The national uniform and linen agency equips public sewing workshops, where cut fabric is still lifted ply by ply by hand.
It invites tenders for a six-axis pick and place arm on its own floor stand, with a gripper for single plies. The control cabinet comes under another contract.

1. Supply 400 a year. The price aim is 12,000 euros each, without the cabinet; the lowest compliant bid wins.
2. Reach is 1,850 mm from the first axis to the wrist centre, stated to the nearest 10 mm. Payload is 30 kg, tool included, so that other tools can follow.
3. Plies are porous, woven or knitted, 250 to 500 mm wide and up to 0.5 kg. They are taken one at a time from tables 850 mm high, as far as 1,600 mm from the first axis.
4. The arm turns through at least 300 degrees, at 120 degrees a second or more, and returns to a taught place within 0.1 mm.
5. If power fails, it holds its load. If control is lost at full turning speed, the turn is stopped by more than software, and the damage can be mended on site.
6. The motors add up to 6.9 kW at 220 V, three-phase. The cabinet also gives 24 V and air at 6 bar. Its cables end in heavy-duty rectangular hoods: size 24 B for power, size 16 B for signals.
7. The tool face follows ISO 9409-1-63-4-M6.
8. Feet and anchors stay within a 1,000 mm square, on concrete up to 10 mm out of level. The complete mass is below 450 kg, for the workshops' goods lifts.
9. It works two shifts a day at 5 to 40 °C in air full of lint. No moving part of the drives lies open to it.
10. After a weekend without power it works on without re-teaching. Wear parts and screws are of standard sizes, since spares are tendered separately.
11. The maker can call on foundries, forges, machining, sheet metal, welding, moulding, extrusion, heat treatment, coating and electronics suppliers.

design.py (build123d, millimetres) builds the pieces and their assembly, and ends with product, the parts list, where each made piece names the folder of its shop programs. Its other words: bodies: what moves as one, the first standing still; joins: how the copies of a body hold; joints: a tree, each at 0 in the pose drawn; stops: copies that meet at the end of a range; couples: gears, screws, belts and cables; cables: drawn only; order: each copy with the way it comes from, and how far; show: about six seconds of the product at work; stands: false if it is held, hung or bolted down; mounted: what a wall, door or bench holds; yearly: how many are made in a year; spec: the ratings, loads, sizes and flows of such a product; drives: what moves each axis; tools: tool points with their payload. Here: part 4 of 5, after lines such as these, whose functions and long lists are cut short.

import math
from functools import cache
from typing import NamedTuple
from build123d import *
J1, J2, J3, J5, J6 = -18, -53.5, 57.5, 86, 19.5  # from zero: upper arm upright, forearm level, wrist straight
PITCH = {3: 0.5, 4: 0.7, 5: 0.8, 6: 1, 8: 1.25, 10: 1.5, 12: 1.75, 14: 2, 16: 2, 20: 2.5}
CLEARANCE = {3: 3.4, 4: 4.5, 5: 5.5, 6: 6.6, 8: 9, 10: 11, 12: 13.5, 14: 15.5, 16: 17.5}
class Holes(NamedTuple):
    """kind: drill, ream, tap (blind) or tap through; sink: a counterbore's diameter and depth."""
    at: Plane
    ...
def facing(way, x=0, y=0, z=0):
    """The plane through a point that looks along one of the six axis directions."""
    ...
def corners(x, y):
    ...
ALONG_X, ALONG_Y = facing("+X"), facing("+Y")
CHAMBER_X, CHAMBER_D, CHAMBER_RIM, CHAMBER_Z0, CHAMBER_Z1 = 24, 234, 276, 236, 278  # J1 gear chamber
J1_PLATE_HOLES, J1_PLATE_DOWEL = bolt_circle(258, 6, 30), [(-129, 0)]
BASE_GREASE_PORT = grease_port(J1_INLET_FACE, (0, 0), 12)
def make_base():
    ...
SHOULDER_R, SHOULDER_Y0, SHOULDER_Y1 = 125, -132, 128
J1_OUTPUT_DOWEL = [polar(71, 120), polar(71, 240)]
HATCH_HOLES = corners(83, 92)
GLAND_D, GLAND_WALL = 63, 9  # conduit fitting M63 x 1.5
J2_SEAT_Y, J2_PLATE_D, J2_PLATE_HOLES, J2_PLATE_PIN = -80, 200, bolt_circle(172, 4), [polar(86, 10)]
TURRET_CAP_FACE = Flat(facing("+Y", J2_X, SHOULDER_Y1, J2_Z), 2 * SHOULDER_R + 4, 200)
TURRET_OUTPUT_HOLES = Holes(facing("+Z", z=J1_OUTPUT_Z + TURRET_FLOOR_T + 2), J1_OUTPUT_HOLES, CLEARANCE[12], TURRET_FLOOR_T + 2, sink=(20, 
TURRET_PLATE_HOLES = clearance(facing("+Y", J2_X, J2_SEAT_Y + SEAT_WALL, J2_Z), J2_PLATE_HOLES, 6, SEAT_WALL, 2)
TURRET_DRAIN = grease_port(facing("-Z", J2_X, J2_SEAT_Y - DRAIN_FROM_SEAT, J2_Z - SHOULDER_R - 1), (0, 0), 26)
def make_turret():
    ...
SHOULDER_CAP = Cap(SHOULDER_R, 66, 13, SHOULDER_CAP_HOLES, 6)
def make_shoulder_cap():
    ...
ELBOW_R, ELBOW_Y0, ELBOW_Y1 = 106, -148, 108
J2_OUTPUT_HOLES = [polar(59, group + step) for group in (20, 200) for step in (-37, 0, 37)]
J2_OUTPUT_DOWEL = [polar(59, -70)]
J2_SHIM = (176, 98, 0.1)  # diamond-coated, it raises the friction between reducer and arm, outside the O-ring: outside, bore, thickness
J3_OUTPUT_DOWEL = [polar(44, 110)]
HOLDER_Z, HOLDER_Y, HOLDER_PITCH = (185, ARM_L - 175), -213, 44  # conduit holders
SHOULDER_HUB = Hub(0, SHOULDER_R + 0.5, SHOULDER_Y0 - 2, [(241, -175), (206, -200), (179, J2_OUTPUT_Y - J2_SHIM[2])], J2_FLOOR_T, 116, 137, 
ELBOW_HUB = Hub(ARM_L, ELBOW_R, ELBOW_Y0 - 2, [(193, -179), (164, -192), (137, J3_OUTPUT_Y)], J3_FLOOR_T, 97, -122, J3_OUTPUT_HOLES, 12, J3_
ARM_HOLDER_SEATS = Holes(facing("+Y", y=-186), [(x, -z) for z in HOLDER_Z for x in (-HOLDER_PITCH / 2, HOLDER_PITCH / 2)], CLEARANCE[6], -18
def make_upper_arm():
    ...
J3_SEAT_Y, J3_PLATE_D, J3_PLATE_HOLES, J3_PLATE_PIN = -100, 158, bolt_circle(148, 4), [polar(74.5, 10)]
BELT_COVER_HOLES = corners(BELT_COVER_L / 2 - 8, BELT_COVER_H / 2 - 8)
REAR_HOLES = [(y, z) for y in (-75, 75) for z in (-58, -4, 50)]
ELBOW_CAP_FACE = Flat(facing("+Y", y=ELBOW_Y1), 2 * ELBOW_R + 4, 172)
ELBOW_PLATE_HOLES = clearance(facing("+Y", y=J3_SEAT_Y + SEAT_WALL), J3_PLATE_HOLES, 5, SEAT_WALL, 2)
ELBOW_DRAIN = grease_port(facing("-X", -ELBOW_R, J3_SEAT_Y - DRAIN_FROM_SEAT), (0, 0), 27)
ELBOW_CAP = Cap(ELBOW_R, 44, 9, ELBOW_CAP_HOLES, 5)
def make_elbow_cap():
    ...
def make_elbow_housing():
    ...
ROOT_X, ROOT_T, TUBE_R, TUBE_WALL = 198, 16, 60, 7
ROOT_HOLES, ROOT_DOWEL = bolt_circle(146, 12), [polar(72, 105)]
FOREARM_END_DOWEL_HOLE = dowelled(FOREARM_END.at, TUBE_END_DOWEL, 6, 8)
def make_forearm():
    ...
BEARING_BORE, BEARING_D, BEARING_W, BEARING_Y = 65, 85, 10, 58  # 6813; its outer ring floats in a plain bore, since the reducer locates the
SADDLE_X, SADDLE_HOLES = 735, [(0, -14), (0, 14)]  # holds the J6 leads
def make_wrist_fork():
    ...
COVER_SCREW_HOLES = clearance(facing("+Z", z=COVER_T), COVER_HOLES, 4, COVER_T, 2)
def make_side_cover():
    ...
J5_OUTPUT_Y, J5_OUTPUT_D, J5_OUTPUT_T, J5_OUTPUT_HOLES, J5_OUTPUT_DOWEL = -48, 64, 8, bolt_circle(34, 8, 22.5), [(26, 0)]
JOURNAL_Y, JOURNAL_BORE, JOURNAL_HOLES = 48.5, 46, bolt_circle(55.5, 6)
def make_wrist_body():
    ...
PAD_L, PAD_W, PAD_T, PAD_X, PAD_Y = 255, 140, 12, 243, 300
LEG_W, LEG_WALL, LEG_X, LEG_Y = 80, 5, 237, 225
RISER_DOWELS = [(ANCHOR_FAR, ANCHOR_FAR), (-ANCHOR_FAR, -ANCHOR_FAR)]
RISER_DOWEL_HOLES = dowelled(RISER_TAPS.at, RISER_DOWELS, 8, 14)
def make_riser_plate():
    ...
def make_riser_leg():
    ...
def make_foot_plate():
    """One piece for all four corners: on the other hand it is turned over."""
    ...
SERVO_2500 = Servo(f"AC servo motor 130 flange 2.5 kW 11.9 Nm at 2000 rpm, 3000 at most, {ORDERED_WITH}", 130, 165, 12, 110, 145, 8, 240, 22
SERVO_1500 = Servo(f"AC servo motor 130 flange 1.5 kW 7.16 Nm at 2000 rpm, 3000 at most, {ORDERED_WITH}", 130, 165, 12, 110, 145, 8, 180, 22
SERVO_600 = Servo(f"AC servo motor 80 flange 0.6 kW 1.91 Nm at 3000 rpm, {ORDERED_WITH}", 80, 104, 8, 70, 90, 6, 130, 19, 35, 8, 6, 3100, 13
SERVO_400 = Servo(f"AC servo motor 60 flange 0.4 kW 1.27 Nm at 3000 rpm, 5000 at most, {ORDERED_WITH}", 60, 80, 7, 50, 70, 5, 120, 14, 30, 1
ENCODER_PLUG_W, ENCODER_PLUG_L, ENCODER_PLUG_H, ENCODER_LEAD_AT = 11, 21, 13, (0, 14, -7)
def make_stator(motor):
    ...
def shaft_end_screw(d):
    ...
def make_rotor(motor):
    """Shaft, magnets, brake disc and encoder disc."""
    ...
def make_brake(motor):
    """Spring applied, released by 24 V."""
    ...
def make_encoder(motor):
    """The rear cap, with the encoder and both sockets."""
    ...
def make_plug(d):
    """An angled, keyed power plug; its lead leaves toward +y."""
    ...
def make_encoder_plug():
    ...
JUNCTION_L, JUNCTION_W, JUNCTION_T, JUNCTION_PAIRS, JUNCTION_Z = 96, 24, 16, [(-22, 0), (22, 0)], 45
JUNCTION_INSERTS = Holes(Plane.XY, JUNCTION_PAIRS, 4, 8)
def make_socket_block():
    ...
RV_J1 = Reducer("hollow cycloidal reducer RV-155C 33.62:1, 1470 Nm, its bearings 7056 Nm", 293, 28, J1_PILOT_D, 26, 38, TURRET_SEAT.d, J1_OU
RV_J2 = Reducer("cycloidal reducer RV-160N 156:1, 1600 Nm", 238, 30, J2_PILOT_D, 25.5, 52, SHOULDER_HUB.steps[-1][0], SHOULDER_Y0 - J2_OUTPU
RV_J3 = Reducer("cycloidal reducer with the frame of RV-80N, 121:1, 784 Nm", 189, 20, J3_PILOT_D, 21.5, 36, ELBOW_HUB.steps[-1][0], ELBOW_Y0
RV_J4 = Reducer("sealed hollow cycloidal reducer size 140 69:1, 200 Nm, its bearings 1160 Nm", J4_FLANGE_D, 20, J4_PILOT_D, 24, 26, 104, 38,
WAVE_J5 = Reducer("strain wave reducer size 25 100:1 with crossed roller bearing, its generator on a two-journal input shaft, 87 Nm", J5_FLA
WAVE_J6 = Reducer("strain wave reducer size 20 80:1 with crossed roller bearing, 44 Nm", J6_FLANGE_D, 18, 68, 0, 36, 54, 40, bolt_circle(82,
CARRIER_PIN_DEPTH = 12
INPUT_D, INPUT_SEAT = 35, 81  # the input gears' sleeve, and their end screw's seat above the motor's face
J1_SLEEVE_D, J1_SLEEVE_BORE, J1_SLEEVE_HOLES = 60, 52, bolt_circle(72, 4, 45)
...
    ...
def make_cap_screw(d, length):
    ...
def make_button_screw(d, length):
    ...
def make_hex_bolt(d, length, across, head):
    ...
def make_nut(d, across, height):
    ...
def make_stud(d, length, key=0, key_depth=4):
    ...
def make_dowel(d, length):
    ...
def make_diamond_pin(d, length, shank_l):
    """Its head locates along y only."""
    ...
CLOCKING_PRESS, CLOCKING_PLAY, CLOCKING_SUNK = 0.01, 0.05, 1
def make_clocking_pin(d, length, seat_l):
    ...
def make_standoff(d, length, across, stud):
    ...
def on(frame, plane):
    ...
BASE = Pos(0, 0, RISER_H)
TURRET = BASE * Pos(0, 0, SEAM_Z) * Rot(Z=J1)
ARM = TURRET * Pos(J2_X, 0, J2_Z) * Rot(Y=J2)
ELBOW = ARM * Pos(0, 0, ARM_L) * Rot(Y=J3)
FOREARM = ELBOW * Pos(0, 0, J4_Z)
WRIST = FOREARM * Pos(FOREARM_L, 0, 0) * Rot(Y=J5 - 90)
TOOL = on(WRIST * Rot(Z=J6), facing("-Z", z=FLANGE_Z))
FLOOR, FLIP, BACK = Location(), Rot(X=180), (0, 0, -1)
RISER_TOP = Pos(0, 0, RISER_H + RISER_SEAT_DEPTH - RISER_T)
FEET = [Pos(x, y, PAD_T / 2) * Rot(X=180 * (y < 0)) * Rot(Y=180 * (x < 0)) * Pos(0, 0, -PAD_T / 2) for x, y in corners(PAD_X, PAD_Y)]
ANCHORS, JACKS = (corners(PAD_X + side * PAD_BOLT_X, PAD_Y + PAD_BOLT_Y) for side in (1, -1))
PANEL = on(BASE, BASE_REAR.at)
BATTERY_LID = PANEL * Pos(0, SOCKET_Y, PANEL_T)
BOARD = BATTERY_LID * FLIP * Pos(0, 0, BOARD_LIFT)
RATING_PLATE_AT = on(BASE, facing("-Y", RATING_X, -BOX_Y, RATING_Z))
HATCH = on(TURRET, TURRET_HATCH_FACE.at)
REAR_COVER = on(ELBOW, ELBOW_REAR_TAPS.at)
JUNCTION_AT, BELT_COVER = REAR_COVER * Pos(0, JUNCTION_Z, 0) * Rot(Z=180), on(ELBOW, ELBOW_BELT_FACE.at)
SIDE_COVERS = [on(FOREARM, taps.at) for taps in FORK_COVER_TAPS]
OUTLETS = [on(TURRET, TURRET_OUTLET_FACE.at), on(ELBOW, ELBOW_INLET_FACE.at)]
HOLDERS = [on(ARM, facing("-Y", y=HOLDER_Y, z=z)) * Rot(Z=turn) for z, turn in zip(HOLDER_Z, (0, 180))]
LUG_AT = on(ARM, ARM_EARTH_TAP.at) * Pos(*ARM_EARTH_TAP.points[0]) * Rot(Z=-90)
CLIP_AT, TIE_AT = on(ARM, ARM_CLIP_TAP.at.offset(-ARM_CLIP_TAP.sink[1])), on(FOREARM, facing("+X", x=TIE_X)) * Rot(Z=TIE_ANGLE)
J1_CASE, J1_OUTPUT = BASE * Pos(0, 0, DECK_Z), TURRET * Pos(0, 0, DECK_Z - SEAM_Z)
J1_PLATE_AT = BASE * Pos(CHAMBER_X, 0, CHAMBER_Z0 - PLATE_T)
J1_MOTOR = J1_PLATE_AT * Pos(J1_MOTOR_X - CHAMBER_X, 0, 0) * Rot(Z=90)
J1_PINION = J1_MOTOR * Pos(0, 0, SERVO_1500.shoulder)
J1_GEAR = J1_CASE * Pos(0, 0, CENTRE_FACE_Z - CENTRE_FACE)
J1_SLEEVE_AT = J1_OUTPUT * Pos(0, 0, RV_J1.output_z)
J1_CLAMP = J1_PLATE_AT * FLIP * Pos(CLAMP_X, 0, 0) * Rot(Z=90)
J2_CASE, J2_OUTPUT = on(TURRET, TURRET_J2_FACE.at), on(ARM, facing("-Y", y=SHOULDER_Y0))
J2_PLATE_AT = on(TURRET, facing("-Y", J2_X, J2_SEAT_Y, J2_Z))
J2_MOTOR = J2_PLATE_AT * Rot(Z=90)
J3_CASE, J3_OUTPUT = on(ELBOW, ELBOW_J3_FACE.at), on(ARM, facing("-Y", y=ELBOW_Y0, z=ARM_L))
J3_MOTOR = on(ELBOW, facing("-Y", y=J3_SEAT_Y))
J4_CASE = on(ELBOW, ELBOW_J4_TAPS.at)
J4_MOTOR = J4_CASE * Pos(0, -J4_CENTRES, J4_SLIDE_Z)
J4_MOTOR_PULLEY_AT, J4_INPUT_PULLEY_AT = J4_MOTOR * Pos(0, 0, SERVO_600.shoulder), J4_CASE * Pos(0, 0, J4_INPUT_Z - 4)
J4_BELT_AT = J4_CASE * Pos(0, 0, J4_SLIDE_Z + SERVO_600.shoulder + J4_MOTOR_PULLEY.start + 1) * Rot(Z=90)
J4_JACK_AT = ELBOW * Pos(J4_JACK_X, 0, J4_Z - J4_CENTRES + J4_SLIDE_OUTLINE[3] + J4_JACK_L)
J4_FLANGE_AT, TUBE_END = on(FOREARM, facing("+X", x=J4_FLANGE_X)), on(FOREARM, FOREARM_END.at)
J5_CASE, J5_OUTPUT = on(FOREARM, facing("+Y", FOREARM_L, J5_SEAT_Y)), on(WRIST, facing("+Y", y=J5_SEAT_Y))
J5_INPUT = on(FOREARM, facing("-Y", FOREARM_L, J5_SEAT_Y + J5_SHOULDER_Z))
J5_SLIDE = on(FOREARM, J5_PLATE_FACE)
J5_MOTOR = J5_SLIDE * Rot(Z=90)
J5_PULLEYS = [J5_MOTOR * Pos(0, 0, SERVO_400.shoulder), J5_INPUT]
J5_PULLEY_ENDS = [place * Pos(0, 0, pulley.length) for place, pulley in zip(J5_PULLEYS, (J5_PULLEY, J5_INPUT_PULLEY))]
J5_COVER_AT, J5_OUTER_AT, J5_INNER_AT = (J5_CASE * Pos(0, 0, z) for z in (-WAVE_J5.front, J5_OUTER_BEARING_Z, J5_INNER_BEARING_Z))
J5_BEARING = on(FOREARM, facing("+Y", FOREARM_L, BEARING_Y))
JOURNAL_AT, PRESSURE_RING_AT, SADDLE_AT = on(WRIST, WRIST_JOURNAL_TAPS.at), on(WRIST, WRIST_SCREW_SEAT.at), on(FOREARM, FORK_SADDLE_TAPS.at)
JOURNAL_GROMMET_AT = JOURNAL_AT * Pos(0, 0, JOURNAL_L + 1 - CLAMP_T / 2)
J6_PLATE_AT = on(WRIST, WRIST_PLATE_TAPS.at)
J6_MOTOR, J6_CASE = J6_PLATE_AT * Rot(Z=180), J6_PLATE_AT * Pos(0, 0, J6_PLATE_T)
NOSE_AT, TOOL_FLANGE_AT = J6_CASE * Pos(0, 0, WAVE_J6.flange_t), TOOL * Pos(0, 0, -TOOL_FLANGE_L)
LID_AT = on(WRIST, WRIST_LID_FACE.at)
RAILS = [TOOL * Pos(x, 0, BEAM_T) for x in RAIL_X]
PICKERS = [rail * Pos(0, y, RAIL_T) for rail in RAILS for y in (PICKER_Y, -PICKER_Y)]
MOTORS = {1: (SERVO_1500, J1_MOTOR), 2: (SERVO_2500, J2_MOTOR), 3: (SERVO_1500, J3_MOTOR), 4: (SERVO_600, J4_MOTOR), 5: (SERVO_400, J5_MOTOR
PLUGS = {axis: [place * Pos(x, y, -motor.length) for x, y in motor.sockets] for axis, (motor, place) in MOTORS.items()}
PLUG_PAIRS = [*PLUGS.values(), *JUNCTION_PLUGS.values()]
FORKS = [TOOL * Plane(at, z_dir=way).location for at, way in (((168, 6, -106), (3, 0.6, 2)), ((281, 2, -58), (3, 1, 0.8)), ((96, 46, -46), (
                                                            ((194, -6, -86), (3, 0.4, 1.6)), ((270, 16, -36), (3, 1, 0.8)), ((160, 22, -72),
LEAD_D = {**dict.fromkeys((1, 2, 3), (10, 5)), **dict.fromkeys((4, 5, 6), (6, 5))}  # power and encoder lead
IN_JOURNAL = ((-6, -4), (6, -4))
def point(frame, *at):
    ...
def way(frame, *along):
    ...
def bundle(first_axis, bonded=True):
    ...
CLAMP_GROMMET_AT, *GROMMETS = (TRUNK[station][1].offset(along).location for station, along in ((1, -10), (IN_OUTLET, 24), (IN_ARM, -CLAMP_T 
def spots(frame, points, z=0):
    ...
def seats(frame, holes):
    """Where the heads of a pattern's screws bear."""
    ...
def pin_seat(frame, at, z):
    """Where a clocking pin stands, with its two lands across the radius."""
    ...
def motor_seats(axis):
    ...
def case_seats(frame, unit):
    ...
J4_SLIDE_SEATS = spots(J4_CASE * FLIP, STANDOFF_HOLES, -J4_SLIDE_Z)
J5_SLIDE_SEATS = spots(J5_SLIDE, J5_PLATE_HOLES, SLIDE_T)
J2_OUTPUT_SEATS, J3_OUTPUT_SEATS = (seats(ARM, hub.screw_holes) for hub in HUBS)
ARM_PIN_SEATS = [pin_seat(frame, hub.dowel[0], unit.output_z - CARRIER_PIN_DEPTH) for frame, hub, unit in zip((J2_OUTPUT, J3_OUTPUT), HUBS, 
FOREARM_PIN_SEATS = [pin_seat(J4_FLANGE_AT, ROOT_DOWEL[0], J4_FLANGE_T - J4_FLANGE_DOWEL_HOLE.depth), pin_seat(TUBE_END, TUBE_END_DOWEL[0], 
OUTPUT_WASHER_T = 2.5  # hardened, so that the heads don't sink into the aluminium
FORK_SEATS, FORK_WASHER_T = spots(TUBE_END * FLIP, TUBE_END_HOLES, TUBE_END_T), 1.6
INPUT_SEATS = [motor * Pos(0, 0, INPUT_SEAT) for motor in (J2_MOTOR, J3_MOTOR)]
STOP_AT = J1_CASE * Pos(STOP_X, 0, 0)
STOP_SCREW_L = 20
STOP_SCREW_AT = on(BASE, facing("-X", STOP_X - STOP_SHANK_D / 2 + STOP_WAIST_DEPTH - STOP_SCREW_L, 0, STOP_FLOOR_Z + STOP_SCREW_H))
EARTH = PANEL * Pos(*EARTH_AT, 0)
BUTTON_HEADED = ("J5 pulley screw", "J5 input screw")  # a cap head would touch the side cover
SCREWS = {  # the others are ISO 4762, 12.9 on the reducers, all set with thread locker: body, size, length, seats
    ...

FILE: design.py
    "J1 case screw": ("ground", 12, 45, case_seats(J1_CASE, RV_J1)),
    "J1 plate screw": ("ground", 8, 30, seats(J1_PLATE_AT, J1_PLATE_SCREW_HOLES)),
    "J1 motor screw": ("ground", 8, 25, motor_seats(1)),
    "J1 pinion screw": ("J1 rotor", 6, 25, [J1_PINION * Pos(0, 0, PINION_L + PINION_WASHER[2])]),
    "J1 gear screw": ("J1 centre", 6, 20, seats(J1_GEAR, CENTRE_SCREW_HOLES)),
    "J1 sleeve screw": ("turret", 4, 12, seats(J1_SLEEVE_AT, J1_SLEEVE_SCREW_HOLES)),
    "J1 output screw": ("turret", 12, 35, seats(TURRET, TURRET_OUTPUT_HOLES)),
    "Hatch screw": ("turret", 5, 12, spots(HATCH, HATCH_HOLES, SHEET_T)),
    "J2 plate screw": ("turret", 6, 25, seats(TURRET, TURRET_PLATE_HOLES)),
    "J2 case screw": ("turret", 10, 45, case_seats(J2_CASE, RV_J2)),
    "J2 motor screw": ("turret", 8, 25, motor_seats(2)),
    "Shoulder cap screw": ("turret", 6, 16, seats(on(TURRET, TURRET_CAP_FACE.at), SHOULDER_CAP.screw_holes)),
    "J2 input screw": ("J2 rotor", 6, 50, [INPUT_SEATS[0] * Pos(0, 0, 1)]),
    "J2 output screw": ("upper arm", 14, 45, [seat * Pos(0, 0, OUTPUT_WASHER_T) for seat in J2_OUTPUT_SEATS]),
    "J3 output screw": ("upper arm", 12, 40, [seat * Pos(0, 0, OUTPUT_WASHER_T) for seat in J3_OUTPUT_SEATS]),
    "Holder screw": ("upper arm", 6, 20, seats(ARM, ARM_HOLDER_SEATS)),
    "Arm earth screw": ("upper arm", 6, 12, [LUG_AT * Pos(0, 0, LUG_T + EARTH_WASHER_T)]),
    "Tube clip screw": ("upper arm", 5, 16, [CLIP_AT * Pos(0, 0, CLIP_T)]),
    "J3 plate screw": ("elbow", 5, 20, seats(ELBOW, ELBOW_PLATE_HOLES)),
    "J3 case screw": ("elbow", 8, 35, case_seats(J3_CASE, RV_J3)),
    "J3 motor screw": ("elbow", 8, 25, motor_seats(3)),
    "Elbow cap screw": ("elbow", 5, 16, seats(on(ELBOW, ELBOW_CAP_FACE.at), ELBOW_CAP.screw_holes)),
    "J3 input screw": ("J3 rotor", 6, 50, [INPUT_SEATS[1] * Pos(0, 0, 1)]),
    "J4 case screw": ("elbow", 6, 35, case_seats(J4_CASE, RV_J4)),
    "J4 plate screw": ("elbow", 5, 16, [seat * Pos(0, 0, 1) for seat in J4_SLIDE_SEATS]),
    "J4 motor screw": ("elbow", 6, 16, motor_seats(4)),
    "Rear cover screw": ("elbow", 5, 12, spots(REAR_COVER, REAR_HOLES, REAR_T)),
    "Socket block screw": ("elbow", 4, 10, spots(JUNCTION_AT, JUNCTION_PAIRS, REAR_T)),
    "Belt cover screw": ("elbow", 5, 12, spots(BELT_COVER, BELT_COVER_HOLES, REAR_T)),
    "J4 pulley screw": ("J4 rotor", 6, 16, [J4_MOTOR_PULLEY_AT * Pos(0, 0, J4_MOTOR_PULLEY.length + J4_WASHER[2])]),
    "J4 input screw": ("J4 input", 3, 10, spots(J4_INPUT_PULLEY_AT * FLIP, J4_INPUT_HOLES)),
    "J4 output screw": ("forearm", 6, 20, seats(J4_FLANGE_AT, J4_FLANGE_SCREW_HOLES)),
    "J4 sleeve screw": ("forearm", 3, 10, seats(J4_FLANGE_AT * Pos(0, 0, J4_SPIGOT_Z), J4_SLEEVE_SCREW_HOLES)),
    "Forearm screw": ("forearm", 8, 30, spots(on(FOREARM, ALONG_X), ROOT_HOLES, ROOT_X + ROOT_T)),
    "Fork screw": ("forearm", 6, 25, [seat * Pos(0, 0, FORK_WASHER_T) for seat in FORK_SEATS]),
    "J5 case screw": ("forearm", 5, 20, case_seats(J5_CASE * FLIP, WAVE_J5)),
    "J5 cover screw": ("forearm", 4, 12, seats(J5_COVER_AT, J5_COVER_SCREW_HOLES)),
    "J5 plate screw": ("forearm", 5, 16, [seat * Pos(0, 0, 1) for seat in J5_SLIDE_SEATS]),
    "J5 motor screw": ("forearm", 5, 16, motor_seats(5)),
    "Saddle screw": ("forearm", 4, 16, spots(SADDLE_AT, SADDLE_HOLES, SADDLE_H)),
    "Side cover screw": ("forearm", 4, 12, [seat for cover in SIDE_COVERS for seat in seats(cover, COVER_SCREW_HOLES)]),
    "J5 pulley screw": ("J5 rotor", 5, 16, [J5_PULLEY_ENDS[0] * Pos(0, 0, J5_WASHER[2])]),
    "J5 input screw": ("J5 input", 5, 16, [J5_PULLEY_ENDS[1] * Pos(0, 0, J5_WASHER[2])]),
    "J5 output screw": ("wrist", 6, 20, spots(PRESSURE_RING_AT, J5_OUTPUT_HOLES, PRESSURE_RING[2])),
    "Journal screw": ("wrist", 4, 30, seats(JOURNAL_AT, JOURNAL_SCREW_HOLES)),
    "J6 plate screw": ("wrist", 5, 16, seats(J6_PLATE_AT, J6_PLATE_SCREW_HOLES)),
    "J6 motor screw": ("wrist", 5, 16, motor_seats(6)),
    "J6 case screw": ("wrist", 4, 50, seats(NOSE_AT, NOSE_SCREW_HOLES)),
    "Lid screw": ("wrist", 4, 12, seats(LID_AT, LID_SCREW_HOLES)),
    "J6 input screw": ("J6 rotor", 5, 16, [J6_CASE * Pos(0, 0, J6_HUB_Z)]),
    "J6 output screw": ("tool", 5, 12, seats(TOOL_FLANGE_AT, TOOL_FLANGE_SCREW_HOLES)),
    "Tool screw": ("tool", 6, 20, seats(TOOL, BEAM_SCREW_HOLES)),
    "Rail screw": ("tool", 6, 25, [seat for rail in RAILS for seat in seats(rail, RAIL_SCREW_HOLES)]),
    "Needle head screw": ("tool", 5, 25, [seat for head in PICKERS for seat in spots(head * FLIP, [(-SLOT_X, 0), (SLOT_X, 0)], RAIL_T - RAIL_HEAD_SLOTS.depth)]),
}
GREASE_PLUGS = [seat * Pos(0, 0, -1) for frame, port in ((J1_PLATE_AT, J1_PLATE_DRAIN), (ARM, SHOULDER_HUB.grease_inlet), (ARM, ELBOW_HUB.grease_inlet), (BASE, BASE_GREASE_PORT), (TURRET, TURRET_DRAIN),
                                                        (ELBOW, ELBOW_DRAIN), (J1_OUTPUT, J1_OUTLET)) for seat in seats(frame, port)]


def screws(name):
    _, size, length, places = SCREWS[name]
    make = make_button_screw if name in BUTTON_HEADED else make_cap_screw
    return [place * make(size, length) for place in places]


def placed(part, *places):
    return [place * part for place in places]


def radial_ring(frame, shape):
    z, d = shape.seal_groove
    return frame * Pos(0, 0, z) * make_o_ring(round(d - 2 * RING_GROOVE_DEPTH), RING_CORD)


def face_ring(frame, cut):
    return on(frame, cut.at) * Pos(0, 0, -cut.depth / 2) * make_o_ring(cut.d - cut.cord, cut.cord)


if __name__ == "__main__":
    assembly = Compound(children=[
        RISER_TOP * make_riser_plate(),  # Riser plate-1
        *placed(make_riser_leg(), *spots(FLOOR, corners(LEG_X, LEG_Y), PAD_T)),  # Riser leg
        *placed(make_foot_plate(), *FEET),  # Foot plate
        *placed(make_stud(16, 70), *spots(FLOOR, ANCHORS, 70)),  # Anchor stud
        *placed(make_ring(17, 30, 3), *spots(FLOOR, ANCHORS, PAD_T)),  # Anchor washer
        *placed(make_nut(16, 24, 14.8), *spots(FLOOR, ANCHORS, PAD_T + 3)),  # Anchor nut
        *placed(make_hex_bolt(16, 60, 24, 10), *spots(FLOOR, JACKS, 60)),  # Levelling bolt
        BASE * Pos(*RISER_DOWELS[0], -RISER_DOWEL_HOLES.depth) * make_dowel(8, 30),  # Base dowel-1
        BASE * Pos(*RISER_DOWELS[1], -RISER_DOWEL_HOLES.depth) * Rot(Z=45) * make_diamond_pin(8, 30, RISER_DOWEL_HOLES.depth),  # Diamond pin-1

        BASE * make_base(),  # Base-1
        STOP_AT * Pos(0, 0, -STOP_DECK) * make_stop_pin(),  # Stop pin-1
        STOP_SCREW_AT * make_stud(8, STOP_SCREW_L, 4, 6),  # Stop screw-1

        STOP_AT * make_ring(STOP_HEAD_D - 0.6, BUFFER_D, BUFFER_L),  # Stop buffer-1
        PANEL * make_connector_panel(),  # Connector panel-1
        PANEL * Pos(-SOCKET_X, SOCKET_Y, PANEL_T) * make_socket(SOCKETS[-SOCKET_X]),  # Base socket-1
        PANEL * Pos(SOCKET_X, SOCKET_Y, PANEL_T) * make_socket(SOCKETS[SOCKET_X]),  # Encoder socket-1
        RATING_PLATE_AT * make_rating_plate(),  # Rating plate-1
        BATTERY_LID * make_battery_lid(),  # Battery lid-1
        *placed(make_standoff(3, BOARD_LIFT, 5.5, 5), *spots(BATTERY_LID * FLIP, BOARD_HOLES)),  # Board standoff
        BOARD * make_battery_board(),  # Battery board-1
        EARTH * Pos(0, 0, PANEL_T) * make_nut(6, 10, 5.2),  # Earth nut-1
        J1_CASE * make_cycloidal_case(RV_J1),  # J1 reducer case-1
        radial_ring(J1_CASE, RV_J1),  # J1 case O-ring-1
        J1_OUTPUT * make_j1_carrier(),  # J1 reducer carrier-1
        J1_CASE * make_j1_centre_shaft(),  # J1 reducer input-1
        J1_GEAR * make_j1_centre_gear(),  # J1 centre gear-1
        J1_PINION * make_j1_pinion(),  # J1 pinion-1
        J1_PINION * Pos(0, 0, PINION_L) * make_pinion_washer(),  # Pinion washer-1
        J1_PLATE_AT * make_j1_motor_plate(),  # J1 motor plate-1
        radial_ring(J1_PLATE_AT, J1_PLATE),  # J1 plate O-ring-1
        face_ring(J1_PLATE_AT, J1_PLATE_MOTOR_GROOVE),  # J1 motor O-ring-1
        pin_seat(J1_PLATE_AT, J1_PLATE_DOWEL[0], PLATE_T - J1_PLATE_DOWEL_HOLE.depth) * make_clocking_pin(6, 16, J1_PLATE_DOWEL_HOLE.depth),  # J1 plate dowel-1
        J1_PLATE_AT * Pos(-CHAMBER_X, 0, PLATE_T - J1_SEAL_T) * make_lip_seal(J1_SLEEVE_D, J1_SEAL_D, J1_SEAL_T),  # J1 lip seal-1
        J1_SLEEVE_AT * make_j1_cable_sleeve(),  # J1 cable sleeve-1
        radial_ring(J1_SLEEVE_AT, J1_SLEEVE),  # J1 sleeve O-ring-1
        J1_CLAMP * make_harness_clamp(),  # Harness clamp-1
        CLAMP_GROMMET_AT * make_grommet(CLAMP_BORE, bundle(1)),  # Clamp grommet-1
        *placed(make_stud(10, 8, 5), *GREASE_PLUGS),  # Grease plug

        TURRET * make_turret(),  # Turret-1
        pin_seat(J1_SLEEVE_AT, J1_OUTPUT_DOWEL[0], -CARRIER_PIN_DEPTH) * make_clocking_pin(8, 24, CARRIER_PIN_DEPTH),  # Turret dowel-1
        HATCH * make_turret_hatch(),  # Turret hatch-1
        *placed(make_conduit_fitting(), *OUTLETS),  # Conduit fitting
        *placed(make_fitting_nut(), *(outlet * Pos(0, 0, -GLAND_WALL - 8) for outlet in OUTLETS)),  # Fitting nut
        *placed(make_grommet(FITTING_BORE, bundle(3)), *GROMMETS[:2]),  # Fitting grommet
        *placed(make_grommet(FITTING_BORE, bundle(3, bonded=False)), *GROMMETS[2:]),  # Upper grommet
        J2_PLATE_AT * make_j2_motor_plate(),  # J2 motor plate-1
        radial_ring(J2_PLATE_AT, J2_PLATE),  # J2 plate O-ring-1
        face_ring(J2_PLATE_AT, PLATE_MOTOR_GROOVE),  # J2 motor O-ring-1
        *placed(make_dowel(4, 16), *spots(J2_PLATE_AT, J2_PLATE_PIN, -8), *spots(J3_MOTOR, J3_PLATE_PIN, -8)),  # Plate pin
        *placed(make_lip_seal(INPUT_D, SEAL_D, SEAL_T), *(plate * Pos(0, 0, SEAL_Z) for plate in (J2_PLATE_AT, J3_MOTOR))),  # Input lip seal
        J2_CASE * make_cycloidal_case(RV_J2),  # J2 reducer case-1
        radial_ring(J2_CASE, RV_J2),  # J2 case O-ring-1
        J2_OUTPUT * make_carrier(RV_J2, J2_OUTPUT_DOWEL),  # J2 reducer carrier-1
        J2_MOTOR * make_input_gear(),  # J2 reducer input gear-1
        *placed(make_ring(6.7, 11, 1), *INPUT_SEATS),  # Seal washer
        on(TURRET, TURRET_CAP_FACE.at) * make_shoulder_cap(),  # Shoulder cap-1

        ARM * make_upper_arm(),  # Upper arm-1
        J2_OUTPUT * Pos(0, 0, RV_J2.output_z) * make_washer_plate(*J2_SHIM, J2_OUTPUT_HOLES + J2_OUTPUT_DOWEL, CLEARANCE[14]),  # J2 output shim-1
        face_ring(ARM, SHOULDER_HUB.seal_groove),  # J2 output O-ring-1
        face_ring(ARM, ELBOW_HUB.seal_groove),  # J3 output O-ring-1
        *placed(make_ring(15, 28, OUTPUT_WASHER_T), *J2_OUTPUT_SEATS),  # J2 output washer
        *placed(make_ring(13, 24, OUTPUT_WASHER_T), *J3_OUTPUT_SEATS),  # J3 output washer
        *placed(make_clocking_pin(10, 20, CARRIER_PIN_DEPTH), *ARM_PIN_SEATS),  # Arm dowel
        *placed(make_conduit_holder(), *HOLDERS),  # Conduit holder
        LUG_AT * make_earth_lug(),  # Earth lug-1
        LUG_AT * Pos(0, 0, LUG_T) * make_ring(6.4, 11, EARTH_WASHER_T),  # Earth washer-1
        CLIP_AT * make_tube_clip(),  # Tube clip-1

        ELBOW * make_elbow_housing(),  # Elbow housing-1
        J3_MOTOR * make_j3_motor_plate(),  # J3 motor plate-1
        radial_ring(J3_MOTOR, J3_PLATE),  # J3 plate O-ring-1
        face_ring(J3_MOTOR, PLATE_MOTOR_GROOVE),  # J3 motor O-ring-1
        J3_CASE * make_cycloidal_case(RV_J3),  # J3 reducer case-1
        radial_ring(J3_CASE, RV_J3),  # J3 case O-ring-1
        J3_OUTPUT * make_carrier(RV_J3, J3_OUTPUT_DOWEL),  # J3 reducer carrier-1
        J3_MOTOR * make_input_gear(),  # J3 reducer input gear-1
        on(ELBOW, ELBOW_CAP_FACE.at) * make_elbow_cap(),  # Elbow cap-1
        REAR_COVER * make_elbow_rear_cover(),  # Elbow rear cover-1
        JUNCTION_AT * make_socket_block(),  # Socket block-1
        BELT_COVER * make_belt_cover(),  # Belt cover-1
        J4_CASE * make_j4_case(),  # J4 reducer case-1
        J4_CASE * make_j4_carrier(),  # J4 reducer carrier-1
        J4_CASE * make_j4_input_shaft(),  # J4 reducer input-1
        J4_INPUT_PULLEY_AT * make_pulley(J4_INPUT_PULLEY),  # J4 input pulley-1
        *placed(make_standoff(5, STANDOFF_L, 8, 8), *spots(J4_CASE * FLIP, STANDOFF_HOLES, RV_J4.pilot_l)),  # J4 standoff
        J4_MOTOR * make_j4_motor_plate(),  # J4 motor plate-1
        J4_JACK_AT * make_stud(8, J4_JACK_L, 4, 6),  # J4 jack screw-1
        J4_MOTOR_PULLEY_AT * make_pulley(J4_MOTOR_PULLEY, SERVO_600),  # J4 motor pulley-1
        J4_MOTOR_PULLEY_AT * Pos(0, 0, J4_MOTOR_PULLEY.length) * make_j4_pulley_washer(),  # J4 pulley washer-1
        J4_BELT_AT * make_belt(J4_INPUT_PULLEY, J4_MOTOR_PULLEY, J4_CENTRES, J4_BELT_W),  # J4 belt-1
        *placed(make_ring(5.3, 10, 1), *J4_SLIDE_SEATS, *J5_SLIDE_SEATS),  # Slot washer

        J4_FLANGE_AT * make_j4_output_flange(),  # J4 output flange-1
        J4_FLANGE_AT * Pos(0, 0, J4_SPIGOT_Z) * make_j4_cable_sleeve(),  # J4 cable sleeve-1
        *placed(make_clocking_pin(6, 16, FOREARM_END_DOWEL_HOLE.depth), *FOREARM_PIN_SEATS),  # Forearm dowel
        FOREARM * make_forearm(),  # Forearm-1
        TIE_AT * make_cable_tie(),  # Cable tie-1
        FOREARM * make_wrist_fork(),  # Wrist fork-1
        *placed(make_ring(6.4, 12, FORK_WASHER_T), *FORK_SEATS),  # Fork washer
        *placed(make_side_cover(), *SIDE_COVERS),  # Side cover
        J5_CASE * make_j5_case(),  # J5 reducer case-1
        J5_OUTPUT * make_j5_output(),  # J5 flexspline-1
        J5_INPUT * make_j5_wave_generator(),  # J5 wave generator-1
        J5_COVER_AT * make_j5_input_cover(),  # J5 input cover-1
        face_ring(J5_CASE, J5_BACK_GROOVE),  # J5 cover O-ring-1
        J5_CASE * Pos(0, 0, J5_SEAL_Z) * make_lip_seal(*J5_SEAL),  # J5 lip seal-1
        J5_OUTER_AT * make_bearing_ring(*J5_OUTER_BEARING, outer=True),  # J5 cover bearing outer ring-1
        J5_OUTER_AT * make_bearing_ring(*J5_OUTER_BEARING, outer=False),  # J5 cover bearing inner ring-1
        J5_INNER_AT * make_bearing_ring(*J5_INNER_BEARING, outer=True),  # J5 pilot bearing outer ring-1
        J5_INNER_AT * make_bearing_ring(*J5_INNER_BEARING, outer=False),  # J5 pilot bearing inner ring-1
        J5_SLIDE * make_j5_motor_plate(),  # J5 motor plate-1
        J5_PULLEYS[0] * make_pulley(J5_PULLEY, SERVO_400),  # J5 pulley-1
        J5_PULLEYS[1] * make_pulley(J5_INPUT_PULLEY, SERVO_400),  # J5 input pulley-1
        *placed(make_j5_pulley_washer(), *J5_PULLEY_ENDS),  # J5 pulley washer
        J5_INPUT * Pos(0, 0, J5_INPUT_PULLEY.start + 1) * make_belt(J5_INPUT_PULLEY, J5_PULLEY, J5_CENTRES, J5_BELT_W),  # J5 belt-1
        J5_BEARING * make_bearing_ring(BEARING_BORE, BEARING_D, BEARING_W, outer=True),  # J5 bearing outer ring-1
        J5_BEARING * make_bearing_ring(BEARING_BORE, BEARING_D, BEARING_W, outer=False),  # J5 bearing inner ring-1
        SADDLE_AT * make_saddle(LEAD_D[6]),  # Cable saddle-1

        WRIST * make_wrist_body(),  # Wrist body-1
        JOURNAL_AT * make_j5_journal(),  # J5 journal-1
        JOURNAL_GROMMET_AT * make_grommet(JOURNAL_BORE, zip(IN_JOURNAL, LEAD_D[6])),  # Journal grommet-1
        PRESSURE_RING_AT * make_j5_pressure_ring(),  # J5 pressure ring-1
        pin_seat(J5_OUTPUT, J5_OUTPUT_DOWEL[0], WAVE_J5.output_z - J5_OUTPUT_T) * make_clocking_pin(8, 2 * J5_OUTPUT_T, J5_OUTPUT_T),  # Wrist dowel-1
        LID_AT * make_wrist_lid(),  # Wrist lid-1
        J6_PLATE_AT * make_j6_motor_plate(),  # J6 motor plate-1
        face_ring(J6_PLATE_AT, J6_PLATE_GROOVES[0]),  # J6 case O-ring-1
        face_ring(J6_PLATE_AT, J6_PLATE_GROOVES[1]),  # J6 motor O-ring-1
        J6_CASE * make_j6_case(),  # J6 reducer case-1
        TOOL_FLANGE_AT * Pos(0, 0, -WAVE_J6.output_z) * make_j6_output(),  # J6 flexspline-1
        J6_MOTOR * Pos(0, 0, J6_PLATE_T) * make_j6_wave_generator(),  # J6 wave generator-1
        NOSE_AT * make_nose_ring(),  # Nose ring-1
        TOOL_FLANGE_AT * make_tool_flange(),  # Tool flange-1

        TOOL * make_tool_spigot(),  # Tool spigot-1
        TOOL * Pos(*TOOL_DOWEL[0], -6) * make_dowel(6, 12),  # Tool dowel-1
        TOOL * make_tool_beam(),  # Tool beam-1
        *placed(make_tool_rail(), *RAILS),  # Tool rail
        *placed(make_needle_head(), *PICKERS),  # Needle head
        *placed(make_needle_row(), *(head * row for head in PICKERS for row in NEEDLE_ROWS)),  # Needle row
        *placed(make_y_fitting(), *FORKS),  # Air fork

        J1_MOTOR * make_stator(SERVO_1500),  # J1 motor stator-1
        J1_MOTOR * make_rotor(SERVO_1500),  # J1 motor rotor-1
        J1_MOTOR * make_brake(SERVO_1500),  # J1 motor brake-1
        J1_MOTOR * make_encoder(SERVO_1500),  # J1 motor encoder-1
        J2_MOTOR * make_stator(SERVO_2500),  # J2 motor stator-1
        J2_MOTOR * make_rotor(SERVO_2500),  # J2 motor rotor-1
        J2_MOTOR * make_brake(SERVO_2500),  # J2 motor brake-1
        J2_MOTOR * make_encoder(SERVO_2500),  # J2 motor encoder-1
        J3_MOTOR * make_stator(SERVO_1500),  # J3 motor stator-1
        J3_MOTOR * make_rotor(SERVO_1500),  # J3 motor rotor-1
        J3_MOTOR * make_brake(SERVO_1500),  # J3 motor brake-1
        J3_MOTOR * make_encoder(SERVO_1500),  # J3 motor encoder-1
        J4_MOTOR * make_stator(SERVO_600),  # J4 motor stator-1
        J4_MOTOR * make_rotor(SERVO_600),  # J4 motor rotor-1
        J4_MOTOR * make_brake(SERVO_600),  # J4 motor brake-1
        J4_MOTOR * make_encoder(SERVO_600),  # J4 motor encoder-1
        J5_MOTOR * make_stator(SERVO_400),  # J5 motor stator-1
        J5_MOTOR * make_rotor(SERVO_400),  # J5 motor rotor-1
        J5_MOTOR * make_brake(SERVO_400),  # J5 motor brake-1
        J5_MOTOR * make_encoder(SERVO_400),  # J5 motor encoder-1
        J6_MOTOR * make_stator(SERVO_400),  # J6 motor stator-1
        J6_MOTOR * make_rotor(SERVO_400),  # J6 motor rotor-1
        J6_MOTOR * make_brake(SERVO_400),  # J6 motor brake-1
        J6_MOTOR * make_encoder(SERVO_400),  # J6 motor encoder-1
        *placed(make_plug(SERVO_1500.plug), *(power for power, _ in PLUG_PAIRS[:3])),  # Large plug
        *placed(make_plug(SERVO_400.plug), *(power for power, _ in PLUG_PAIRS[3:])),  # Small plug
        *placed(make_encoder_plug(), *(encoder for _, encoder in PLUG_PAIRS)),  # Encoder plug

        *screws("Base bolt"),  # Base bolt
        *screws("Panel screw"),  # Panel screw
        *screws("Socket screw"),  # Socket screw
        *screws("Board screw"),  # Board screw
        *screws("Battery lid screw"),  # Battery lid screw
        *screws("Earth screw"),  # Earth screw
        *screws("Harness clamp screw"),  # Harness clamp screw
        *screws("J1 case screw"),  # J1 case screw
        *screws("J1 plate screw"),  # J1 plate screw
        *screws("J1 motor screw"),  # J1 motor screw
        *screws("J1 pinion screw"),  # J1 pinion screw
        *screws("J1 gear screw"),  # J1 gear screw
        *screws("J1 sleeve screw"),  # J1 sleeve screw
        *screws("J1 output screw"),  # J1 output screw
        *screws("Hatch screw"),  # Hatch screw
        *screws("J2 plate screw"),  # J2 plate screw
        *screws("J2 case screw"),  # J2 case screw
        *screws("J2 motor screw"),  # J2 motor screw
        *screws("Shoulder cap screw"),  # Shoulder cap screw
        *screws("J2 input screw"),  # J2 input screw
        *screws("J2 output screw"),  # J2 output screw
        *screws("J3 output screw"),  # J3 output screw
        *screws("Holder screw"),  # Holder screw
        *screws("Arm earth screw"),  # Arm earth screw
        *screws("Tube clip screw"),  # Tube clip screw
        *screws("J3 plate screw"),  # J3 plate screw
        *screws("J3 case screw"),  # J3 case screw
        *screws("J3 motor screw"),  # J3 motor screw
        *screws("Elbow cap screw"),  # Elbow cap screw
        *screws("J3 input screw"),  # J3 input screw
        *screws("J4 case screw"),  # J4 case screw
        *screws("J4 plate screw"),  # J4 plate screw
        *screws("J4 motor screw"),  # J4 motor screw
        *screws("Rear cover screw"),  # Rear cover screw
        *screws("Socket block screw"),  # Socket block screw
        *screws("Belt cover screw"),  # Belt cover screw
        *screws("J4 pulley screw"),  # J4 pulley screw
        *screws("J4 input screw"),  # J4 input screw
        *screws("J4 output screw"),  # J4 output screw
        *screws("J4 sleeve screw"),  # J4 sleeve screw
        *screws("Forearm screw"),  # Forearm screw
        *screws("Fork screw"),  # Fork screw
        *screws("J5 case screw"),  # J5 case screw
        *screws("J5 cover screw"),  # J5 cover screw
        *screws("J5 plate screw"),  # J5 plate screw
        *screws("J5 motor screw"),  # J5 motor screw
        *screws("Saddle screw"),  # Saddle screw
        *screws("Side cover screw"),  # Side cover screw
        *screws("J5 pulley screw"),  # J5 pulley screw
        *screws("J5 input screw"),  # J5 input screw
        *screws("J5 output screw"),  # J5 output screw
        *screws("Journal screw"),  # Journal screw
        *screws("J6 plate screw"),  # J6 plate screw
        *screws("J6 motor screw"),  # J6 motor screw
        *screws("J6 case screw"),  # J6 case screw
        *screws("Lid screw"),  # Lid screw
        *screws("J6 input screw"),  # J6 input screw
        *screws("J6 output screw"),  # J6 output screw
        *screws("Tool screw"),  # Tool screw
        *screws("Rail screw"),  # Rail screw
        *screws("Needle head screw"),  # Needle head screw
    ])


# ---------------------------------------------------------------- the product
GREEN, BLACK = "#7fd41e paint", "black paint"
IRON, DUCTILE, CAST_ALU, ALU, STEEL, GEAR_STEEL = "cast iron", "ductile iron", "aluminium A356", "aluminium 6061-T6", "mild steel S235", "case-hardening steel 16MnCr5"

MADE = {
    "Riser plate": (STEEL, BLACK), "Riser leg": (STEEL, BLACK), "Foot plate": ("structural steel S355", BLACK),
    "Base": (IRON, GREEN), "Turret": (DUCTILE, GREEN),
    **{name: (CAST_ALU, GREEN) for name in ("Shoulder cap", "Upper arm", "Elbow housing", "Elbow cap", "Forearm", "Wrist fork", "Side cover", "Wrist body")},
    **{name: (ALU, GREEN) for name in ("Elbow rear cover", "Belt cover", "J4 output flange", "Wrist lid", "Nose ring")},
    "Connector panel": (STEEL, "zinc steel"), "Battery lid": (STEEL, "zinc steel"), "Rating plate": (ALU, BLACK), "Turret hatch": (STEEL, GREEN), "Tool flange": ("steel C45", GREEN),
    **{name: (ALU, "aluminium") for name in ("J1 motor plate", "J2 motor plate", "J3 motor plate", "J4 motor plate", "J5 motor plate", "J5 input cover", "J6 motor plate", "J4 cable sleeve", "Tool beam", "Tool rail", "Tool spigot")},
    **{name: (STEEL, "zinc steel") for name in ("Pinion washer", "J4 pulley washer", "J5 pulley washer", "J5 pressure ring")},
    "Stop pin": ("alloy steel 42CrMo4", "blackened steel"), "J1 cable sleeve": ("steel C45", "blackened steel"), "J5 journal": ("steel C45", "blackened steel"),
    "Battery board": ("FR4", "green plastic"),
}


def folder(name):
    return name.lower().replace(" ", "_")


def threads(*patterns):
    """The tapped holes of a bought unit."""
    return [{"male": False, "d": holes.d, "pitch": holes.fine or PITCH[holes.d], "from": list(holes.at.from_local_coords((x, y, 0))), "to": list(holes.at.from_local_coords((x, y, -holes.depth)))}
            for holes in patterns for x, y in holes.points]


def thread(male, d, pitch, start, end):
    return {"male": male, "d": d, "pitch": pitch, "from": [0, 0, start], "to": [0, 0, end]}


def bought(name, grams, material="steel", finish="steel", **more):
    return {"bought": name, "grams": round(grams, 1), "material": material, "finish": finish, **more}


def motor_pieces(axis):
    motor = MOTORS[axis][0]
    name, end = f"J{axis} {motor.name}", shaft_end_screw(motor.shaft)
    return {f"J{axis} motor stator": bought(name, 0.58 * motor.grams, finish="black paint"),
            f"J{axis} motor rotor": bought(name, 0.24 * motor.grams, threads=[thread(False, end, PITCH[end], motor.shaft_l, motor.shaft_l - 17)]),
            f"J{axis} motor brake": bought(name, 0.14 * motor.grams, finish="dark grey paint"),
            f"J{axis} motor encoder": bought(name, 0.04 * motor.grams, "PA6-GF30", "black plastic")}


def reducer_pieces(unit, names, taps):
    return {name: bought(unit.name, grams, **({"threads": threads(*holes)} if holes else {})) for name, grams, holes in zip(names, unit.grams, taps)}


def rubber(name, grams):
    return bought(name, grams, "rubber NBR", "black rubber")


def standoff(d, length, stud, grams):
    return bought(f"hexagon standoff M{d} x {length}, male-female", grams, finish="zinc steel", threads=[thread(True, d, PITCH[d], 0, -stud), thread(False, d, PITCH[d], length, length - min(12, length - 2))])


def clocking_pin(d, length, grams):
    return bought(f"diamond locating pin {d} x {length}, hardened and ground, shank m6, head {d - CLOCKING_PLAY:g}", grams)


def ground_gear(teeth, bore_words, grams, **more):
    return bought(f"spur gear module {GEAR_MODULE}, {teeth} teeth, case-hardened 60 HRC with ground flanks, DIN class 6, {bore_words}", grams, GEAR_STEEL, **more)


def timing_pulley(pulley, belt_w, bore_words, grams):
    return bought(f"timing pulley HTD {pulley.teeth}-5M-{belt_w} with one flange, {bore_words}", grams, ALU, "aluminium")


REDUCERS = {**{k: (f"J{k} reducer case", f"J{k} reducer carrier", f"J{k} reducer input" + " gear" * (k in (2, 3))) for k in (1, 2, 3, 4)},
            **{k: (f"J{k} reducer case", f"J{k} flexspline", f"J{k} wave generator") for k in (5, 6)}}
NEEDLE_GRIPPER, J5_BALL_BEARING = "needle gripper with double-acting pneumatic cylinder, 6 bar, 6 needles of 1.2 mm, stroke 6 mm", "deep groove ball bearing 6813-2RS C3 65 x 85 x 10"
PAINTED_OVER = ("J2 output screw", "J3 output screw", "Forearm screw", "Side cover screw", "Lid screw", "Shoulder cap screw", "Elbow cap screw")
YELLOW_ZINC = {"material": "steel", "finish": "brass"}
BOUGHT = {
    **{name: piece for axis in MOTORS for name, piece in motor_pieces(axis).items()},
    **reducer_pieces(RV_J1, REDUCERS[1], ([], [output_taps(RV_J1), J1_OUTLET, Holes(RV_J1.output_face, J1_SLEEVE_HOLES, 4, 10)], [Holes(facing("-Z", z=CENTRE_FACE_Z), CENTRE_HOLES, 6, 12)])),
    **reducer_pieces(RV_J2, REDUCERS[2], ([], [output_taps(RV_J2)], [])),
    **reducer_pieces(RV_J3, REDUCERS[3], ([], [output_taps(RV_J3)], [])),
    **reducer_pieces(RV_J4, REDUCERS[4], ([Holes(facing("-Z", z=-RV_J4.pilot_l), STANDOFF_HOLES, 5, 9.5)], [output_taps(RV_J4)], [Holes(facing("-Z", z=J4_INPUT_Z), J4_INPUT_HOLES, 3, 8)])),
    **reducer_pieces(WAVE_J5, REDUCERS[5], ([J5_BACK_TAPS], [output_taps(WAVE_J5)], [Holes(facing("+Z", z=J5_SHOULDER_Z - J5_SHAFT_Z), [(0, 0)], 5, 17)])),
    **reducer_pieces(WAVE_J6, REDUCERS[6], ([], [output_taps(WAVE_J6)], [])),
    "J1 pinion": ground_gear(PINION_TEETH, "22 H7 bore with keyway", 300), "J1 centre gear": ground_gear(CENTRE_TEETH, "centre gear for the RV-155C", 1850),
    "J4 motor pulley": timing_pulley(J4_MOTOR_PULLEY, J4_BELT_W, "19 H7 bore with keyway", 66), "J4 input pulley": timing_pulley(J4_INPUT_PULLEY, J4_BELT_W, "48 H7 bore with four holes", 70),
    "J5 pulley": timing_pulley(J5_PULLEY, J5_BELT_W, "14 H7 bore with keyway", 29), "J5 input pulley": timing_pulley(J5_INPUT_PULLEY, J5_BELT_W, "no hub, 14 H7 bore with keyway", 26),
    **{name: {"bought": f"ISO4762 M{size}x{length}", "finish": GREEN if name in PAINTED_OVER else "blackened steel"} for name, (_, size, length, _) in SCREWS.items()},
    **{name: bought("button head screw ISO 7380-1 M5 x 16", 3, finish="blackened steel", threads=[thread(True, 5, PITCH[5], 0, -16)]) for name in BUTTON_HEADED},
    "Anchor stud": {"bought": "ROD M16x70", **YELLOW_ZINC, "hosted": True},  # a chemical anchor in the floor, of which only the end is drawn
    "Anchor washer": {"bought": "ISO7089 M16", **YELLOW_ZINC}, "Anchor nut": {"bought": "ISO4032 M16", **YELLOW_ZINC},
    "J2 output washer": {"bought": "ISO7089 M14", "finish": GREEN}, "J3 output washer": {"bought": "ISO7089 M12", "finish": GREEN},  # class 300 HV
    "Levelling bolt": {"bought": "ISO4017 M16x60", "finish": "blackened steel"}, "Earth nut": {"bought": "ISO4032 M6"}, "Slot washer": {"bought": "ISO7089 M5"},
    "Fork washer": {"bought": "ISO7089 M6"}, "Stop screw": {"bought": f"ISO4026 M8x{STOP_SCREW_L}", "finish": "blackened steel"}, "J4 jack screw": {"bought": f"ISO4026 M8x{J4_JACK_L}", "finish": "blackened steel"},
    "Base dowel": {"bought": "ISO2338 8x30"}, "Turret dowel": clocking_pin(8, 24, 8), "Arm dowel": clocking_pin(10, 20, 10),
    "Forearm dowel": clocking_pin(6, 16, 3), "Tool dowel": {"bought": "ISO2338 6x12"}, "J1 plate dowel": clocking_pin(6, 16, 3), "Plate pin": {"bought": "ISO2338 4x16"}, "Wrist dowel": clocking_pin(8, 16, 5),
    "Diamond pin": bought("diamond locating pin 8 x 30, hardened", 10),
    "J1 plate O-ring": {"bought": "ORING 237x2"}, "J2 plate O-ring": {"bought": "ORING 197x2"}, "J3 plate O-ring": {"bought": "ORING 155x2"},
    "J1 case O-ring": {"bought": "ORING 231x2"}, "J2 case O-ring": {"bought": "ORING 199x2"}, "J3 case O-ring": {"bought": "ORING 157x2"},
    "J5 cover O-ring": {"bought": "ORING 67x1.5"}, "J6 case O-ring": {"bought": "ORING 58x1.5"}, "J6 motor O-ring": {"bought": "ORING 54x1.5"},
    "J1 sleeve O-ring": {"bought": "ORING 57x2"}, **{f"J{axis} motor O-ring": {"bought": "ORING 116x3"} for axis in (1, 2, 3)}, "J2 output O-ring": {"bought": "ORING 89x3"}, "J3 output O-ring": {"bought": "ORING 67x3"},
    "Seal washer": bought("bonded seal washer M6, 6.7 x 11 x 1", 0.4, finish="zinc steel"),
    "J2 output shim": bought("diamond-coated friction shim 176 x 98 x 0.1 with seven 15.5 holes", 12, finish="nickel"),
    "Clamp grommet": rubber("slit strain relief grommet 44 x 16 for 13 leads", 22), "Fitting grommet": rubber("slit strain relief grommet 48 x 16 for 9 leads", 30),
    "Upper grommet": rubber("slit strain relief grommet 48 x 16 for 8 leads", 30),
    "Journal grommet": rubber("slit strain relief grommet 46 x 16 for 2 leads", 30), "Cable saddle": bought("split twin cable clamp for 6 and 5 mm", 3, "PA6", "black plastic"),
    "J1 lip seal": rubber("radial shaft seal 60 x 75 x 8 NBR", 22), "Input lip seal": rubber("radial shaft seal 35 x 52 x 7 NBR", 14), "J5 lip seal": rubber("radial shaft seal 20 x 30 x 5 NBR", 4),
    "J4 belt": bought("toothed belt HTD 310-5M-15", 19, "rubber CR", "black rubber"), "J5 belt": bought("toothed belt HTD 420-5M-15", 25, "rubber CR", "black rubber"),
    "J5 bearing outer ring": bought(J5_BALL_BEARING, 62), "J5 bearing inner ring": bought(J5_BALL_BEARING, 66),
    **{f"J5 cover bearing {ring} ring": bought("deep groove ball bearing 6804 20 x 32 x 7", 9) for ring in ("outer", "inner")},
    **{f"J5 pilot bearing {ring} ring": bought("deep groove ball bearing 6900 10 x 22 x 6", 5) for ring in ("outer", "inner")},
    "Stop buffer": bought("polyurethane buffer sleeve 22 x 32 for a 16 mm pin", 7, "TPU", "black rubber"),
    "Grease plug": bought("screw plug DIN 906 M10x1", 4, finish="zinc steel", threads=[thread(True, 10, 1, 0, -8)]),
    "Board standoff": standoff(3, BOARD_LIFT, 5, 2), "J4 standoff": standoff(5, STANDOFF_L, 8, 19),
    "Base socket": bought("heavy-duty connector Han 24 B, bulkhead housing with modular insert, 500 V 40 A", 260, "aluminium A380", "grey paint"),
    "Encoder socket": bought("heavy-duty connector Han 16 B, bulkhead housing with shielded signal insert, 50 V 5 A", 210, "aluminium A380", "grey paint"),
    "Socket block": bought("socket block for 2 power plugs, 250 V 9 A, and 2 encoder plugs, with M4 inserts", 55, "PA6-GF30", "black plastic", threads=threads(JUNCTION_INSERTS)),
    "Encoder plug": bought("angled shielded encoder plug with D-shaped shell, 9 poles, 30 V 1 A", 8, "PA6-GF30", "grey plastic"),
    "Large plug": bought("angled keyed motor plug M23, 630 V 30 A", 70, "zinc", "nickel"), "Small plug": bought("angled keyed motor plug 13 mm, 250 V 9 A", 9, "PA6-GF30", "black plastic"),
    "Conduit fitting": bought("conduit fitting M63x1.5 for corrugated conduit AD54.5", 85, "PA6", "black plastic", threads=[thread(True, GLAND_D, 1.5, 0, -19)]),
    "Fitting nut": bought("lock nut M63x1.5", 14, "PA6", "black plastic", threads=[thread(False, GLAND_D, 1.5, 0, 8)]),
    "Conduit holder": bought("conduit holder for AD54.5 with a strain relief collar and M6 inserts", 75, "PA6", "black plastic", threads=threads(Holes(facing("-Z"), [(-HOLDER_PITCH / 2, 0), (HOLDER_PITCH / 2, 0)], 6, 14))),
    "Harness clamp": bought("stand-off harness clamp 44 mm", 45, "PA6-GF30", "black plastic"),
    "Earth lug": bought("crimp ring lug M6 for 6 mm2, tinned", 2, "copper", "nickel"), "Earth washer": bought("serrated lock washer DIN 6798 A 6.4", 0.4, finish="zinc steel"),
    "Tube clip": bought("screw-on twin clip for 6 mm tube", 3, "PA6", "white plastic"), "Cable tie": bought("cable tie 4.8 x 450", 3, "PA6", "white plastic", flexible=True),
    "Needle head": bought(NEEDLE_GRIPPER, 230, "aluminium", "white paint", threads=threads(Holes(facing("-Z"), [(-SLOT_X, 0), (SLOT_X, 0)], 5, 14))), "Needle row": bought(NEEDLE_GRIPPER, 12),
    "Air fork": bought("push-in Y connector for 6 mm tube", 9, "PBT-GF30", "black plastic"),
}


def one(*names):
    return [f"{name}-1" for name in names]


def many(name, count, first=1):
    return [f"{name}-{k}" for k in range(first, first + count)]


def every(name):
    return many(name, len(SCREWS[name][3]))


def motor_case(axis):
    return one(*(f"J{axis} motor {part}" for part in ("stator", "brake", "encoder")))


def whole_motor(axis):
    return motor_case(axis) + one(f"J{axis} motor rotor")


def plugs(*pairs):
    """Pairs 1 to 6 are on the motors, 7 and 8 on the socket block."""
    return [copy for k in pairs for copy in (f"Large plug-{k}" if k < 4 else f"Small plug-{k - 3}", f"Encoder plug-{k}")]


BODIES = {
    "ground": one("Base"),
    "J1 rotor": one("J1 motor rotor", "J1 pinion", "Pinion washer"),
    "J1 centre": one("J1 reducer input", "J1 centre gear"),
    "turret": one("Turret", "J1 reducer carrier", "J1 cable sleeve", "Turret hatch", "Conduit fitting", "Fitting nut", "J2 motor plate", "J2 plate O-ring", "Input lip seal", "J2 reducer case", "Shoulder cap")
    + one("Turret dowel", "J1 sleeve O-ring", "J2 case O-ring", "J2 motor O-ring", "Fitting grommet", "Plate pin") + ["Grease plug-5", "Grease plug-7"] + motor_case(2) + plugs(2),
    "J2 rotor": one("J2 motor rotor", "J2 reducer input gear", "Seal washer"),
    "upper arm": one("Upper arm", "J2 output shim", "J2 reducer carrier", "J3 reducer carrier", "J2 output O-ring", "J3 output O-ring") + many("Arm dowel", 2) + many("Conduit holder", 2) + many("Grease plug", 2, 2)
    + many("J2 output washer", 6) + many("J3 output washer", 6) + one("Earth lug", "Earth washer", "Tube clip", "Upper grommet") + ["Fitting grommet-2"],
    "elbow": one("Elbow housing", "J3 motor plate", "J3 plate O-ring", "J3 reducer case", "Elbow cap", "Elbow rear cover", "J4 reducer case", "J4 motor plate", "J4 belt", "J4 jack screw", "Belt cover", "Socket block")
    + ["J3 case O-ring-1", "Conduit fitting-2", "Fitting nut-2", "Upper grommet-2", "J3 motor O-ring-1", "Input lip seal-2", "Grease plug-6", "Plate pin-2"] + many("J4 standoff", 4) + many("Slot washer", 4)
    + motor_case(3) + motor_case(4) + plugs(3, 4, 7, 8),
    "J3 rotor": one("J3 motor rotor", "J3 reducer input gear") + ["Seal washer-2"],
    "J4 rotor": one("J4 motor rotor", "J4 motor pulley", "J4 pulley washer"),
    "J4 input": one("J4 reducer input", "J4 input pulley"),
    "forearm": one("Forearm", "Wrist fork", "J4 reducer carrier", "J4 output flange", "J4 cable sleeve", "J5 reducer case", "J5 motor plate", "J5 belt", "J5 bearing outer ring", "Cable saddle")
    + one("J5 input cover", "J5 cover O-ring", "J5 lip seal", "J5 cover bearing outer ring", "Cable tie")
    + many("Forearm dowel", 2) + many("Fork washer", len(FORK_SEATS)) + many("Side cover", 2) + many("Slot washer", 4, 5) + motor_case(5) + plugs(5),
    "J5 rotor": one("J5 motor rotor", "J5 pulley", "J5 pulley washer"),
    "J5 input": one("J5 wave generator", "J5 input pulley", "J5 cover bearing inner ring", "J5 pilot bearing inner ring") + ["J5 pulley washer-2"],
    "wrist": one("Wrist body", "J5 flexspline", "J5 journal", "J5 bearing inner ring", "Wrist lid", "J6 motor plate", "J6 reducer case", "Nose ring")
    + one("J5 pressure ring", "J5 pilot bearing outer ring", "Wrist dowel", "Journal grommet", "J6 case O-ring", "J6 motor O-ring") + motor_case(6) + plugs(6),
    "J6 rotor": one("J6 motor rotor", "J6 wave generator"),
    "tool": one("Tool flange", "J6 flexspline", "Tool spigot", "Tool dowel", "Tool beam") + many("Tool rail", 2) + many("Needle head", 4) + many("Air fork", 6),  # the forks hang on their tubes
    **{f"needles {k}": [f"Needle row-{k}"] for k in range(1, 9)},
}
for screw_name, (screw_body, *_) in SCREWS.items():
    BODIES[screw_body] += every(screw_name)


def hinge(name, parent, child, frame, axis=(0, 0, 1), limits=None, now=0):
    return {"name": name, "type": "hinge", "on": parent, "moves": child, "at": point(frame), "axis": way(frame, *axis), **({"range": [v - now for v in limits]} if limits else {})}


def spinner(name, parent, frame):
    return hinge(name, parent, name, frame)


JOINTS = [  # each range is the axis's own; the controller keeps the gripper off the arm, the riser and the floor
    hinge("J1", "ground", "turret", TURRET, (0, 0, 1), (-170, 170), J1),
    hinge("J2", "turret", "upper arm", ARM * Pos(0, SHOULDER_Y0, 0), (0, 1, 0), (-85, 150), J2),
    hinge("J3", "upper arm", "elbow", ELBOW * Pos(0, ELBOW_Y0, 0), (0, 1, 0), (-100, 75), J3),
    hinge("J4", "elbow", "forearm", J4_CASE, (0, 0, 1), (-190, 190)),
    hinge("J5", "forearm", "wrist", WRIST, (0, 1, 0), (-120, 120), J5),
    hinge("J6", "wrist", "tool", TOOL_FLANGE_AT, (0, 0, -1), (-360, 360), J6),
    spinner("J1 centre", "ground", J1_CASE), spinner("J1 rotor", "ground", J1_MOTOR), spinner("J2 rotor", "turret", J2_MOTOR), spinner("J3 rotor", "elbow", J3_MOTOR),
    spinner("J4 input", "elbow", J4_CASE), spinner("J4 rotor", "elbow", J4_MOTOR), spinner("J5 input", "forearm", J5_INPUT), spinner("J5 rotor", "forearm", J5_MOTOR), spinner("J6 rotor", "wrist", J6_MOTOR),
    *({"name": f"needles {k + 1}", "type": "slide", "on": "tool", "moves": f"needles {k + 1}", "at": point(row), "axis": way(row), "range": [0, NEEDLE_STROKE]}
      for k, row in enumerate(head * row for head in PICKERS for row in NEEDLE_ROWS)),
]


def geared(follower, axis, ratio):
    _, output, wave = one(*REDUCERS[axis])
    return {"follows": follower, "drive": f"J{axis}", "ratio": ratio, "between": [wave, output], "unit": True}


COUPLES = [
    geared("J1 centre", 1, RV_J1.ratio), {"follows": "J1 rotor", "drive": "J1 centre", "ratio": -CENTRE_TEETH / PINION_TEETH, "between": one("J1 pinion", "J1 centre gear")},
    geared("J2 rotor", 2, -RV_J2.ratio), geared("J3 rotor", 3, RV_J3.ratio),
    geared("J4 input", 4, -RV_J4.ratio), {"follows": "J4 rotor", "drive": "J4 input", "between": one("J4 motor pulley", "J4 input pulley"), "belt": "J4 belt-1"},
    geared("J5 input", 5, WAVE_J5.ratio), {"follows": "J5 rotor", "drive": "J5 input", "between": one("J5 pulley", "J5 input pulley"), "belt": "J5 belt-1"},
    geared("J6 rotor", 6, WAVE_J6.ratio),
]
RATINGS = {1: (750, 2200, 135), 2: (1500, 4000, 110), 3: (690, 1960, 145), 4: (130, 390, 180), 5: (85, 204, 180), 6: (44, 96, 360)}  # N m rated and peak, degrees a second


# ---------------------------------------------------------------- cables and tubes
def beside(trunk, at):
    """One lead of a bundle, at its place in the cross section."""
    return [(body, section.from_local_coords(at), section.z_dir) for body, section in trunk]


def cable(d, finish, *parts):
    return {"d": d, "finish": finish, "through": [[body, [round(v, 2) for v in place], [round(v, 4) for v in along]] for part in parts for body, place, along in part]}


def at_plug(axis, k, body, places=PLUGS, into=1):
    d = MOTORS[axis][0].plug
    return body, places[axis][k], ENCODER_LEAD_AT if k else (0, 0.8 * d, -0.55 * d), (0, -into, 0)
